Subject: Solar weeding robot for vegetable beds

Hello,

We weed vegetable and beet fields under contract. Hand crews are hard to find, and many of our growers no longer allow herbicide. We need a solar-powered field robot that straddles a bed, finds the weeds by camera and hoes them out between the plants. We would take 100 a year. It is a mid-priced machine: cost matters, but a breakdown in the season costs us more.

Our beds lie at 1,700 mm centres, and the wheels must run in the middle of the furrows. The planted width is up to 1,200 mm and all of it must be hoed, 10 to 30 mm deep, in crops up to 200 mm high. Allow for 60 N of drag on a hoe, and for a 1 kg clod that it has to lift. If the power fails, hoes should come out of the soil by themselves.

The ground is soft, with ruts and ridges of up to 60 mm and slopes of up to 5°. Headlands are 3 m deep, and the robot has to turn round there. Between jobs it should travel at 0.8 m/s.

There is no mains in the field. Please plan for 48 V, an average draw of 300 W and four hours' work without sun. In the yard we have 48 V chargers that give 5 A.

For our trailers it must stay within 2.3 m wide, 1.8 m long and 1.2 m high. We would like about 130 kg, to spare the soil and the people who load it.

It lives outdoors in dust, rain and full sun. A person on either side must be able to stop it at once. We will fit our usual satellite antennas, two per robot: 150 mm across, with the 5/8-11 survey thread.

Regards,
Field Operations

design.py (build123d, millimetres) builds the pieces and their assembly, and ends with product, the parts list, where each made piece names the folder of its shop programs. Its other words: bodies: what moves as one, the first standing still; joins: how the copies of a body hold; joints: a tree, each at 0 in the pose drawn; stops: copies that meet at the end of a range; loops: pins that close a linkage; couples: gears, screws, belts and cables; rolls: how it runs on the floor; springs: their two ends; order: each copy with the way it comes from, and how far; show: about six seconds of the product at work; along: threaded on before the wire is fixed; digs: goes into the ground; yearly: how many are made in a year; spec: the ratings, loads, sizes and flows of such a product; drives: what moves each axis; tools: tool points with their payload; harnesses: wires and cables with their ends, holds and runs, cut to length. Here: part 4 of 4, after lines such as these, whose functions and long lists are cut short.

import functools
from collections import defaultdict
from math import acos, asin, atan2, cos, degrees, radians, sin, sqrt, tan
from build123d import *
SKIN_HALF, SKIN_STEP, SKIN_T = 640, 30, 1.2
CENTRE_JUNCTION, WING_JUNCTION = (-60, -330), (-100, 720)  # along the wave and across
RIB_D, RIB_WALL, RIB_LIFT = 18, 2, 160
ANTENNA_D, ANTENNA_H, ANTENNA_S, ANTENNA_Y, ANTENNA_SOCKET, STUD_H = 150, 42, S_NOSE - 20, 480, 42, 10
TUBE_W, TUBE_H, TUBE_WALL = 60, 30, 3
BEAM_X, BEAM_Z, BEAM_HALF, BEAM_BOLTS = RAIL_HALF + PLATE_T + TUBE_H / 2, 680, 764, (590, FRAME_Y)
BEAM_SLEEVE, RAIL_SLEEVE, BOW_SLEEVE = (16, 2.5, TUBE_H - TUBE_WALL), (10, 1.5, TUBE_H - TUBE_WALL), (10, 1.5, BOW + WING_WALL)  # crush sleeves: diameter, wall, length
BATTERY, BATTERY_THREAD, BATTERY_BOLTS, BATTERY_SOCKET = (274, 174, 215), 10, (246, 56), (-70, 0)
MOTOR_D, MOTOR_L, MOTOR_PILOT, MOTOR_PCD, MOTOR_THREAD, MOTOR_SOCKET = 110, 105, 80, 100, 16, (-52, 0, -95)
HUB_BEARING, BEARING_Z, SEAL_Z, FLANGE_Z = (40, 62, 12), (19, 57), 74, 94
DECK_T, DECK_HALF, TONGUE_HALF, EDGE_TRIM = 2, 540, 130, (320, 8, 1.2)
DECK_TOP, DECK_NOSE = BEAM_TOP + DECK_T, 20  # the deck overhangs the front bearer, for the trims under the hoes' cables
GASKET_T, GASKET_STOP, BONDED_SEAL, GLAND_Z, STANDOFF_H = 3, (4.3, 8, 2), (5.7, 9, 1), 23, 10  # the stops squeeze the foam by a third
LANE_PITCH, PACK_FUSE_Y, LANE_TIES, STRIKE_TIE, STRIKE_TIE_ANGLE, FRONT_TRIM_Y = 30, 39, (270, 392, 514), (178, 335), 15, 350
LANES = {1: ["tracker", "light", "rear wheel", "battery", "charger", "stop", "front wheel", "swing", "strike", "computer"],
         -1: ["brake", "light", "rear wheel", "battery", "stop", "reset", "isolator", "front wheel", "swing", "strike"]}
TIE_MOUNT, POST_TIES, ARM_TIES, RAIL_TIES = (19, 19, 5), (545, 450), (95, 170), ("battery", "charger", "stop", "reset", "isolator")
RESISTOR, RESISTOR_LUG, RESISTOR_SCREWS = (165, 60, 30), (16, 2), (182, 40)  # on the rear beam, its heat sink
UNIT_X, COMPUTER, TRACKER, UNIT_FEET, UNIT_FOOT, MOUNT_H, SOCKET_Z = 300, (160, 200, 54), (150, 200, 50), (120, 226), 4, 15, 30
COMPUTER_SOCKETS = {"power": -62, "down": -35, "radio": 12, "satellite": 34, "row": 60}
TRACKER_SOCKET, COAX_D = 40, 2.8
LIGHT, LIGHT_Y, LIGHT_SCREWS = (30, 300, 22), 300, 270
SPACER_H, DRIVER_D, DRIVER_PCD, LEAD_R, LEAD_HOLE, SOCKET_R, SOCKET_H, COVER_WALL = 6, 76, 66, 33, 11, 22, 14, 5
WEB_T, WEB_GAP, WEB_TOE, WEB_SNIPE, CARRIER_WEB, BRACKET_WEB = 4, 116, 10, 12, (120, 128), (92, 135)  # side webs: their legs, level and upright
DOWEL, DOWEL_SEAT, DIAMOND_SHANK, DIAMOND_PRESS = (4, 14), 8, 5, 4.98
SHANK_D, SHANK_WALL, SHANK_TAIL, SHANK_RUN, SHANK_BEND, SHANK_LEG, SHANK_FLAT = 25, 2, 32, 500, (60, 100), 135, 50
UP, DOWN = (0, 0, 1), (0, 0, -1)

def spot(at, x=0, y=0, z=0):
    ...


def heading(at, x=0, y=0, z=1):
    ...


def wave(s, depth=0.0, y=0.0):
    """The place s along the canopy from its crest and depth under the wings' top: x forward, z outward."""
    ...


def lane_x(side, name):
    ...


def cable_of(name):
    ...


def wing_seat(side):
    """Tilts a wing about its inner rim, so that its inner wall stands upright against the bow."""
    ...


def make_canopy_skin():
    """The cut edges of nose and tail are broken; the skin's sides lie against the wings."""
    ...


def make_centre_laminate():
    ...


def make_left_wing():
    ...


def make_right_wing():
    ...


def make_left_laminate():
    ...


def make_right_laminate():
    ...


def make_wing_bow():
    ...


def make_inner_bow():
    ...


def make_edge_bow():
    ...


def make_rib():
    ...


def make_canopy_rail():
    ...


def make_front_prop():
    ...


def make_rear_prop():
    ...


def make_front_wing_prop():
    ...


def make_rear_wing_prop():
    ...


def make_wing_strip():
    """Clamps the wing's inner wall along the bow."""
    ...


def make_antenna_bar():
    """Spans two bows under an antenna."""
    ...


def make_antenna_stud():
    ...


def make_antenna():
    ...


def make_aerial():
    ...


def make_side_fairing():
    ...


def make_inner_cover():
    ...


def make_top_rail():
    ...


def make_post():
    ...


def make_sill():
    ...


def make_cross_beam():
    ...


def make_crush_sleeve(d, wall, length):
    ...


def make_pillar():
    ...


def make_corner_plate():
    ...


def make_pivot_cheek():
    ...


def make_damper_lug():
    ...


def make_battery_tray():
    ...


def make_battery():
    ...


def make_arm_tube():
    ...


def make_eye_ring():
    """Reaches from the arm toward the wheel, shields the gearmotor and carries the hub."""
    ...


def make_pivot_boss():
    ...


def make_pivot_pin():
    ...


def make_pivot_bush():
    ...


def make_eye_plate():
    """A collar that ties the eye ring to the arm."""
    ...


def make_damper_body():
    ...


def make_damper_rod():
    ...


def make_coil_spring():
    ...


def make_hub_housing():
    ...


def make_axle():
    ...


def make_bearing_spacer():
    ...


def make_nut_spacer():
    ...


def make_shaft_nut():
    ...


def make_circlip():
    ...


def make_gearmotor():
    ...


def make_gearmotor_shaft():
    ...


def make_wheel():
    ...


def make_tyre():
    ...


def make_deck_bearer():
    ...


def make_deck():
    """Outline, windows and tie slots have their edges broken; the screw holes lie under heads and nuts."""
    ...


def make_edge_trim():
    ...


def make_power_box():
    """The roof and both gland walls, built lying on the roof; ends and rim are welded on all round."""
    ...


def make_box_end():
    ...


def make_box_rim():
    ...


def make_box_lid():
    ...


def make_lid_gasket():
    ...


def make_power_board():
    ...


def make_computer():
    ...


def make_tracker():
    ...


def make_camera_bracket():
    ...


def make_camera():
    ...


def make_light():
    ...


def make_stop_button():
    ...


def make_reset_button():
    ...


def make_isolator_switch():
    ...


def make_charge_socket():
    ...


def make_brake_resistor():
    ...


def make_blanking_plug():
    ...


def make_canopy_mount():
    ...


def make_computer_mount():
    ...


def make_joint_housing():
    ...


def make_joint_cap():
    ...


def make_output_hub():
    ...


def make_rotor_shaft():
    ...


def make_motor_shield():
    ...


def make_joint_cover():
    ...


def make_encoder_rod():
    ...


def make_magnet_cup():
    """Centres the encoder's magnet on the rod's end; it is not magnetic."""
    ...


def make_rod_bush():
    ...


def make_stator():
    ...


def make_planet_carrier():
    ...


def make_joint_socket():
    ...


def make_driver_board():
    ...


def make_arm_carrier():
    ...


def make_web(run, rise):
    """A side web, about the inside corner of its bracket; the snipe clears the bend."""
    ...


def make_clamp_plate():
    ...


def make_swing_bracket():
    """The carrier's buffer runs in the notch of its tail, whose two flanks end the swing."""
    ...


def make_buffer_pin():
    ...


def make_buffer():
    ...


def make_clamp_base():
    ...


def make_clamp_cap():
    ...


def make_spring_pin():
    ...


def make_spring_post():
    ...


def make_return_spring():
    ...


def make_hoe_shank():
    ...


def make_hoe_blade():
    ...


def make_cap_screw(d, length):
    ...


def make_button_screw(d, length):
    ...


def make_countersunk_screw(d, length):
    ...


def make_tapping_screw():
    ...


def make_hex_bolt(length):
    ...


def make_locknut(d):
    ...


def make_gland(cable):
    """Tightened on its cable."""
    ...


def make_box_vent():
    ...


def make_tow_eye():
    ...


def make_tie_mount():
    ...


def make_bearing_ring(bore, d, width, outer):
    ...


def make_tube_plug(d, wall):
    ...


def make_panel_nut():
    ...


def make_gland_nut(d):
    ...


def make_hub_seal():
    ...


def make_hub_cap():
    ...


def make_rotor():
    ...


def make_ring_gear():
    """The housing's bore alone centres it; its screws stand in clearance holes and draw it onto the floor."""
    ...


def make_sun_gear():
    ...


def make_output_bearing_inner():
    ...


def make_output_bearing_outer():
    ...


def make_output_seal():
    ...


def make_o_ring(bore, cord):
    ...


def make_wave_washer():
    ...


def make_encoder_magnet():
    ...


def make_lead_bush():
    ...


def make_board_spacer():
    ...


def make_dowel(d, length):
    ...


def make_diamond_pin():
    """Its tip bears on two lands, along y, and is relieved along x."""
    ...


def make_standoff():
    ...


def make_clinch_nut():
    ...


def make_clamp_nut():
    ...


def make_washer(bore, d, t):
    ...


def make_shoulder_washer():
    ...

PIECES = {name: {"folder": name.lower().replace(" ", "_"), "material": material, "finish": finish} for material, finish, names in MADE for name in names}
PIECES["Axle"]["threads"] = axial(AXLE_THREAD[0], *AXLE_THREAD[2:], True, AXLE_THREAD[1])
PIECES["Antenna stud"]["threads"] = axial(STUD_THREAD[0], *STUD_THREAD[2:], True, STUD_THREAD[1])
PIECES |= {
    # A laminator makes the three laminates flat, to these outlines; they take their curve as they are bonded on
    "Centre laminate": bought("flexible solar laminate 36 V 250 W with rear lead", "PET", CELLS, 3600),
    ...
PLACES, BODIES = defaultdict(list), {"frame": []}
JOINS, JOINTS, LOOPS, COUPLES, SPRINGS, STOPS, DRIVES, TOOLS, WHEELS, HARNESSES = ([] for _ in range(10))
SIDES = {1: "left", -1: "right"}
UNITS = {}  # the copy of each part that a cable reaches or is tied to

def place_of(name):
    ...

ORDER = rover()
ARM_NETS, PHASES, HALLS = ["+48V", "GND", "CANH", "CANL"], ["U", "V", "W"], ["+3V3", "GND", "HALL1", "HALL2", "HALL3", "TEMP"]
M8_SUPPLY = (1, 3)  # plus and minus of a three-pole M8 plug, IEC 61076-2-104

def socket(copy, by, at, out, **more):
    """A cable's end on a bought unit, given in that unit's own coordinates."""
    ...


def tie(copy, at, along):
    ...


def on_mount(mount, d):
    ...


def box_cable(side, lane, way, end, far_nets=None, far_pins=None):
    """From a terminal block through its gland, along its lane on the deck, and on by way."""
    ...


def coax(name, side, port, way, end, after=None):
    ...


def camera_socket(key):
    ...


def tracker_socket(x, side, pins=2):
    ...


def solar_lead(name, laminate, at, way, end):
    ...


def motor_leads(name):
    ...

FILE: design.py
def wire_side(side):
    word, at = SIDES[side], lambda x, y, z: (x, side * y, z)
    for end, lane in ((1, "front wheel"), (-1, "rear wheel")):
        arm = UNITS[side, end, "arm"]
        way = [at(end * 110, 620, 665), at(end * 184, 678, 590), *(on_mount(mount, cable_of(lane)[1]) for mount in UNITS[side, end, "ties"]),
               at(end * 235, 698, 398), *(tie(arm, spot(place_of(arm), x, 0, -TUBE_H / 2 - 4), heading(place_of(arm), 1, 0, 0)) for x in ARM_TIES)]
        box_cable(side, lane, way, socket(UNITS[f"{word} {lane}", "motor"][0], "M12 power 5", MOTOR_SOCKET, (-1, 0, 0)))
    under_rail = lambda lane: [at(lane_x(side, lane), DECK_HALF + 25, DECK_TOP + 2), on_mount(UNITS[side, lane, "tie"], cable_of(lane)[1])]
    box_cable(side, "battery", under_rail("battery"), socket(UNITS[side, "battery"], "M23 6", (*BATTERY_SOCKET, BATTERY[2] + 12), UP, keyed="coding N"))
    box_cable(side, "stop", under_rail("stop"), socket(UNITS[side, "stop"], "M12 4", (0, 0, -48), DOWN))
    if "isolator" in LANES[side]:
        box_cable(side, "isolator", under_rail("isolator"), socket("Isolator switch-1", "M23 6", (0, 0, -50), DOWN, keyed="coding S"))
        box_cable(side, "reset", under_rail("reset"), socket("Reset button-1", "M12 4", (0, 0, -48), DOWN, keyed="B-coded"))
    else:
        box_cable(side, "charger", under_rail("charger"), socket("Charge socket-1", "M12 power 2", (0, 0, -48), DOWN))
    box_cable(side, "light", [at(-130, 585, 705), at(-190, 575, 638)], socket(UNITS[side, "light"], "M8 3", (0, LIGHT[1] / 2 + 8, LIGHT[2] / 2), (0, 1, 0)), far_pins=M8_SUPPLY)
    slant = (cos(radians(STRIKE_TIE_ANGLE)), side * sin(radians(STRIKE_TIE_ANGLE)), 0)
    loop = [tie("Deck-1", at(*STRIKE_TIE, DECK_TOP + cable_of("strike")[1] / 2 + 0.3), slant), at(305, 340, 685), at(250, 320, 585)]  # it unwinds under the front beam as the hoe swings in
    for axis, way, leaves in (("swing", [], (-1, 0, 0)), ("strike", loop, (-0.9, 0, 0.4))):
        box_cable(side, axis, way, socket(UNITS[f"{word} {axis}"]["inlet"], "M12 power 4", (0, 0, SOCKET_H), UP, exit=leaves, keyed="coloured boot"), ARM_NETS)
        motor_leads(f"{word} {axis}")
    coax(f"{word} camera", side, "down", [at(252, 205, 740), at(245, 275, 670)], camera_socket(word), UNITS["wired"])
    under_skin = lambda port: [on_mount(mount, COAX_D) for mount in UNITS[side, port, "ties"]]
    coax(f"{word} antenna", side, "satellite", [*under_skin("satellite"), at(675, 455, 722)], socket(UNITS[side, "satellite"], "SMA", (-ANTENNA_SOCKET, 0, -STUD_H - 4), DOWN))
    coax(f"{word} aerial", side, "radio", [*under_skin("radio"), at(612, 462, 735)], socket(UNITS[side, "radio"], "mould", (0, 0, -12), DOWN))
    on_beam = [tie(UNITS[-1, "beam"], at(-BEAM_X + TUBE_H / 2 + 4, y, BEAM_Z + 10), (0, -side, 0)) for y in (520, 320)]
    solar_lead(f"{word} laminate", UNITS[side, "laminate"], wing_seat(side) * Pos(wave(WING_JUNCTION[0], 0, side * WING_JUNCTION[1]).position), [at(-320, 715, 750), at(-350, 640, 688), *on_beam], tracker_socket(-TRACKER_SOCKET, side))


wire_side(1)
wire_side(-1)
box_cable(1, "tracker", [(-196, 235, 738)], tracker_socket(TRACKER_SOCKET, 1, 4))
box_cable(-1, "brake", [(-235, -370, 716), (-400, -420, 640), *(tie(UNITS[-1, "beam"], (-BEAM_X - TUBE_H / 2 - 4.3, y, BEAM_Z), (0, 1, 0)) for y in (-310, -200))],
          socket("Brake resistor-1", "mould", (RESISTOR[0] / 2, 0, RESISTOR[2] / 2), (1, 0, 0)))  # its two ties on the warm beam are stainless
box_cable(1, "computer", [(185, 215, 745)], socket("Computer-1", "M12 4", (COMPUTER_SOCKETS["power"], COMPUTER[1] / 2 + 8, SOCKET_Z), (0, 1, 0)))
coax("row camera", -1, "row", [(385, -170, 775), (440, -170, 770), (470, -150, 730)], camera_socket("row"), UNITS["wired"])
solar_lead("centre laminate", "Centre laminate-1", wave(CENTRE_JUNCTION[0], SKIN_STEP - 1, CENTRE_JUNCTION[1]), [], tracker_socket(TRACKER_SOCKET, -1))


def copies(name, piece):
    return [at * piece for at in PLACES[name]]


if __name__ == "__main__":
    assembly = Compound(children=[
        *copies("Canopy skin", make_canopy_skin()),  # Canopy skin
        *copies("Left wing", make_left_wing()),  # Left wing
        *copies("Right wing", make_right_wing()),  # Right wing
        *copies("Side fairing", make_side_fairing()),  # Side fairing
        *copies("Inner cover", make_inner_cover()),  # Inner cover
        *copies("Rib", make_rib()),  # Rib
        *copies("Edge bow", make_edge_bow()),  # Edge bow
        *copies("Inner bow", make_inner_bow()),  # Inner bow
        *copies("Canopy rail", make_canopy_rail()),  # Canopy rail
        *copies("Front prop", make_front_prop()),  # Front prop
        *copies("Rear prop", make_rear_prop()),  # Rear prop
        *copies("Top rail", make_top_rail()),  # Top rail
        *copies("Post", make_post()),  # Post
        *copies("Sill", make_sill()),  # Sill
        *copies("Pillar", make_pillar()),  # Pillar
        *copies("Arm tube", make_arm_tube()),  # Arm tube
        *copies("Pivot boss", make_pivot_boss()),  # Pivot boss
        *copies("Eye plate", make_eye_plate()),  # Eye plate
        *copies("Corner plate", make_corner_plate()),  # Corner plate
        *copies("Pivot cheek", make_pivot_cheek()),  # Pivot cheek
        *copies("Damper lug", make_damper_lug()),  # Damper lug
        *copies("Battery tray", make_battery_tray()),  # Battery tray
        *copies("Deck", make_deck()),  # Deck
        *copies("Power box", make_power_box()),  # Power box
        *copies("Box end", make_box_end()),  # Box end
        *copies("Box rim", make_box_rim()),  # Box rim
        *copies("Box lid", make_box_lid()),  # Box lid
        *copies("Wing strip", make_wing_strip()),  # Wing strip
        *copies("Antenna bar", make_antenna_bar()),  # Antenna bar
        *copies("Camera bracket", make_camera_bracket()),  # Camera bracket
        *copies("Arm carrier", make_arm_carrier()),  # Arm carrier
        *copies("Clamp plate", make_clamp_plate()),  # Clamp plate
        *copies("Swing bracket", make_swing_bracket()),  # Swing bracket
        *copies("Carrier web", make_web(*CARRIER_WEB)),  # Carrier web
        *copies("Bracket web", make_web(*BRACKET_WEB)),  # Bracket web
        *copies("Cross beam", make_cross_beam()),  # Cross beam
        *copies("Deck bearer", make_deck_bearer()),  # Deck bearer
        *copies("Hub housing", make_hub_housing()),  # Hub housing
        *copies("Joint housing", make_joint_housing()),  # Joint housing
        *copies("Joint cap", make_joint_cap()),  # Joint cap
        *copies("Output hub", make_output_hub()),  # Output hub
        *copies("Joint cover", make_joint_cover()),  # Joint cover
        *copies("Clamp base", make_clamp_base()),  # Clamp base
        *copies("Clamp cap", make_clamp_cap()),  # Clamp cap
        *copies("Antenna stud", make_antenna_stud()),  # Antenna stud
        *copies("Hoe shank", make_hoe_shank()),  # Hoe shank
        *copies("Beam sleeve", make_crush_sleeve(*BEAM_SLEEVE)),  # Beam sleeve
        *copies("Rail sleeve", make_crush_sleeve(*RAIL_SLEEVE)),  # Rail sleeve
        *copies("Bow sleeve", make_crush_sleeve(*BOW_SLEEVE)),  # Bow sleeve
        *copies("Motor shield", make_motor_shield()),  # Motor shield
        *copies("Pivot pin", make_pivot_pin()),  # Pivot pin
        *copies("Spring pin", make_spring_pin()),  # Spring pin
        *copies("Spring post", make_spring_post()),  # Spring post
        *copies("Encoder rod", make_encoder_rod()),  # Encoder rod
        *copies("Magnet cup", make_magnet_cup()),  # Magnet cup
        *copies("Return spring", make_return_spring()),  # Return spring
        *copies("Axle", make_axle()),  # Axle
        *copies("Nut spacer", make_nut_spacer()),  # Nut spacer
        *copies("Eye ring", make_eye_ring()),  # Eye ring
        *copies("Wing bow", make_wing_bow()),  # Wing bow
        *copies("Front wing prop", make_front_wing_prop()),  # Front wing prop
        *copies("Rear wing prop", make_rear_wing_prop()),  # Rear wing prop
        *copies("Buffer pin", make_buffer_pin()),  # Buffer pin
        *copies("Buffer", make_buffer()),  # Buffer
        *copies("Bearing spacer", make_bearing_spacer()),  # Bearing spacer
        *copies("Rotor shaft", make_rotor_shaft()),  # Rotor shaft
        *copies("Coil spring", make_coil_spring()),  # Coil spring
        *copies("Hoe blade", make_hoe_blade()),  # Hoe blade
        *copies("Lid gasket", make_lid_gasket()),  # Lid gasket
        *copies("Power board", make_power_board()),  # Power board
        *copies("Driver board", make_driver_board()),  # Driver board
        *copies("Centre laminate", make_centre_laminate()),  # Centre laminate
        *copies("Left laminate", make_left_laminate()),  # Left laminate
        *copies("Right laminate", make_right_laminate()),  # Right laminate
        *copies("Antenna", make_antenna()),  # Antenna
        *copies("Aerial", make_aerial()),  # Aerial
        *copies("Rib plug", make_tube_plug(RIB_D, RIB_WALL)),  # Rib plug
        *copies("Shank plug", make_tube_plug(SHANK_D, SHANK_WALL)),  # Shank plug
        *copies("Canopy mount", make_canopy_mount()),  # Canopy mount
        *copies("Computer mount", make_computer_mount()),  # Computer mount
        *copies("Battery", make_battery()),  # Battery
        *copies("Tracker", make_tracker()),  # Tracker
        *copies("Computer", make_computer()),  # Computer
        *copies("Camera", make_camera()),  # Camera
        *copies("Light", make_light()),  # Light
        *copies("Stop button", make_stop_button()),  # Stop button
        *copies("Isolator switch", make_isolator_switch()),  # Isolator switch
        *copies("Brake resistor", make_brake_resistor()),  # Brake resistor
        *copies("Charge socket", make_charge_socket()),  # Charge socket
        *copies("Blanking plug", make_blanking_plug()),  # Blanking plug
        *copies("Panel nut", make_panel_nut()),  # Panel nut
        *copies("Gland 5.7", make_gland(5.7)),  # Gland 5.7
        *copies("Gland 7", make_gland(7)),  # Gland 7
        *copies("Gland 7.7", make_gland(7.7)),  # Gland 7.7
        *copies("Gland 8", make_gland(8)),  # Gland 8
        *copies("Gland 9.8", make_gland(9.8)),  # Gland 9.8
        *copies("Gland 13.7", make_gland(13.7)),  # Gland 13.7
        *copies("Tie mount", make_tie_mount()),  # Tie mount
        *copies("Gland nut", make_gland_nut(16)),  # Gland nut
        *copies("Gland nut M20", make_gland_nut(20)),  # Gland nut M20
        *copies("Box vent", make_box_vent()),  # Box vent
        *copies("Reset button", make_reset_button()),  # Reset button
        *copies("Joint socket", make_joint_socket()),  # Joint socket
        *copies("Edge trim", make_edge_trim()),  # Edge trim
        *copies("Tow eye", make_tow_eye()),  # Tow eye
        *copies("Hub cap", make_hub_cap()),  # Hub cap
        *copies("Wheel", make_wheel()),  # Wheel
        *copies("Tyre", make_tyre()),  # Tyre
        *copies("Gearmotor", make_gearmotor()),  # Gearmotor
        *copies("Gearmotor shaft", make_gearmotor_shaft()),  # Gearmotor shaft
        *copies("Shaft nut", make_shaft_nut()),  # Shaft nut
        *copies("Circlip", make_circlip()),  # Circlip
        *copies("Hub seal", make_hub_seal()),  # Hub seal
        *copies("Hub bearing inner", make_bearing_ring(*HUB_BEARING, False)),  # Hub bearing inner
        *copies("Hub bearing outer", make_bearing_ring(*HUB_BEARING, True)),  # Hub bearing outer
        *copies("Pivot bush", make_pivot_bush()),  # Pivot bush
        *copies("Damper body", make_damper_body()),  # Damper body
        *copies("Damper rod", make_damper_rod()),  # Damper rod
        *copies("Stator", make_stator()),  # Stator
        *copies("Rotor", make_rotor()),  # Rotor
        *copies("Ring gear", make_ring_gear()),  # Ring gear
        *copies("Planet carrier", make_planet_carrier()),  # Planet carrier
        *copies("Sun gear", make_sun_gear()),  # Sun gear
        *copies("Output bearing inner", make_output_bearing_inner()),  # Output bearing inner
        *copies("Output bearing outer", make_output_bearing_outer()),  # Output bearing outer
        *copies("Rotor bearing inner", make_bearing_ring(12, 24, 6, False)),  # Rotor bearing inner
        *copies("Rotor bearing outer", make_bearing_ring(12, 24, 6, True)),  # Rotor bearing outer
        *copies("Output seal", make_output_seal()),  # Output seal
        *copies("Cover ring", make_o_ring(80, 1.5)),  # Cover ring
        *copies("Shield ring", make_o_ring(85, 1.5)),  # Shield ring
        *copies("Hub ring", make_o_ring(80, 1.5)),  # Hub ring
        *copies("Cap ring", make_o_ring(80, 1.5)),  # Cap ring
        *copies("Bonded seal", make_washer(*BONDED_SEAL)),  # Bonded seal
        *copies("Gasket stop", make_washer(*GASKET_STOP)),  # Gasket stop
        *copies("Wave washer", make_wave_washer()),  # Wave washer
        *copies("Encoder magnet", make_encoder_magnet()),  # Encoder magnet
        *copies("Rod bush", make_rod_bush()),  # Rod bush
        *copies("Lead bush", make_lead_bush()),  # Lead bush
        *copies("Board spacer", make_board_spacer()),  # Board spacer
        *copies("Dowel", make_dowel(*DOWEL)),  # Dowel
        *copies("Diamond pin", make_diamond_pin()),  # Diamond pin
        *copies("Shield dowel", make_dowel(3, 10)),  # Shield dowel
        *copies("Standoff", make_standoff()),  # Standoff
        *copies("Clinch nut", make_clinch_nut()),  # Clinch nut
        *copies("Clamp nut", make_clamp_nut()),  # Clamp nut
        *copies("Tapping screw", make_tapping_screw()),  # Tapping screw
        *copies("Washer M10", make_washer(10.5, 20, 2)),  # Washer M10
        *copies("Washer M6", make_washer(6.4, 18, 1.6)),  # Washer M6
        *copies("Shoulder washer", make_shoulder_washer()),  # Shoulder washer
        *copies("Screw M6x12", make_cap_screw(6, 12)),  # Screw M6x12
        *copies("Locknut M6", make_locknut(6)),  # Locknut M6
        *copies("Screw M6x20", make_cap_screw(6, 20)),  # Screw M6x20
        *copies("Screw M6x25", make_cap_screw(6, 25)),  # Screw M6x25
        *copies("Bolt M10x90", make_hex_bolt(90)),  # Bolt M10x90
        *copies("Locknut M10", make_locknut(10)),  # Locknut M10
        *copies("Screw M8x50", make_cap_screw(8, 50)),  # Screw M8x50
        *copies("Locknut M8", make_locknut(8)),  # Locknut M8
        *copies("Bolt M10x55", make_hex_bolt(55)),  # Bolt M10x55
        *copies("Screw M6x45", make_cap_screw(6, 45)),  # Screw M6x45
        *copies("Screw M3x6", make_cap_screw(3, 6)),  # Screw M3x6
        *copies("Screw M8x10", make_cap_screw(8, 10)),  # Screw M8x10
        *copies("Screw M5x16", make_cap_screw(5, 16)),  # Screw M5x16
        *copies("Screw M5x12", make_cap_screw(5, 12)),  # Screw M5x12
        *copies("Locknut M5", make_locknut(5)),  # Locknut M5
        *copies("Button screw M4x10", make_button_screw(4, 10)),  # Button screw M4x10
        *copies("Screw M5x35", make_cap_screw(5, 35)),  # Screw M5x35
        *copies("Countersunk screw M4x16", make_countersunk_screw(4, 16)),  # Countersunk screw M4x16
        *copies("Screw M3x14", make_cap_screw(3, 14)),  # Screw M3x14
        *copies("Screw M5x25", make_cap_screw(5, 25)),  # Screw M5x25
        *copies("Screw M6x16", make_cap_screw(6, 16)),  # Screw M6x16
        *copies("Screw M8x16", make_cap_screw(8, 16)),  # Screw M8x16
        *copies("Button screw M6x16", make_button_screw(6, 16)),  # Button screw M6x16
        *copies("Screw M4x12", make_cap_screw(4, 12)),  # Screw M4x12
        *copies("Screw M4x16", make_cap_screw(4, 16)),  # Screw M4x16
        *copies("Bolt M10x50", make_hex_bolt(50)),  # Bolt M10x50
        *copies("Bolt M10x25", make_hex_bolt(25)),  # Bolt M10x25
        *copies("Screw M5x14", make_cap_screw(5, 14)),  # Screw M5x14
        *copies("Button screw M6x40", make_button_screw(6, 40)),  # Button screw M6x40
    ])

product = {
    "name": "Solar weeding rover",
    "yearly": 100,
    "pieces": PIECES,
    "bodies": BODIES,
    "joins": JOINS,
    "joints": sorted(JOINTS, key=lambda joint: joint["name"].endswith("rotor")),
    "stops": STOPS,
    "loops": LOOPS,
    "couples": COUPLES,
    "springs": SPRINGS,
    "drives": DRIVES,
    "tools": TOOLS,
    "rolls": {"along": [1, 0, 0], "wheels": [[name, UNITS[name]] for name, _ in WHEELS]},
    "digs": [name for joint in ("left strike", "right strike") for name in BODIES[joint] if name.startswith(("Hoe", "Button", "Locknut"))],
    "order": ORDER,
    "harnesses": HARNESSES,
    "show": [
        {"move": {"roll": 450, "left swing": 5, "right swing": 30}, "seconds": 1.5},
        {"move": {"left strike": 8}, "seconds": 0.4},
        {"move": {"roll": 550, "left swing": -12}, "seconds": 0.6},
        {"move": {"left strike": -22, "right strike": 8}, "seconds": 0.5},
        {"move": {"roll": 650, "left swing": -70, "right swing": 10}, "seconds": 0.7},
        {"move": {"left strike": 8, "right strike": -22}, "seconds": 0.5},
        {"move": {"roll": 750, "left swing": -55, "right swing": 50}, "seconds": 0.6},
        {"move": {"roll": 1100, "left strike": 0, "right strike": 0, "left swing": 0, "right swing": 0}, "seconds": 1.4},
    ],
    "spec": {
        "grams": 130000,
        "volts": 48, "watts": 300, "run_hours": 4,
        "loads": [{"on": tool["on"], "newtons": 60, "way": [-1, 0, 0], "at": tool["at"]} for tool in TOOLS],
    },
}
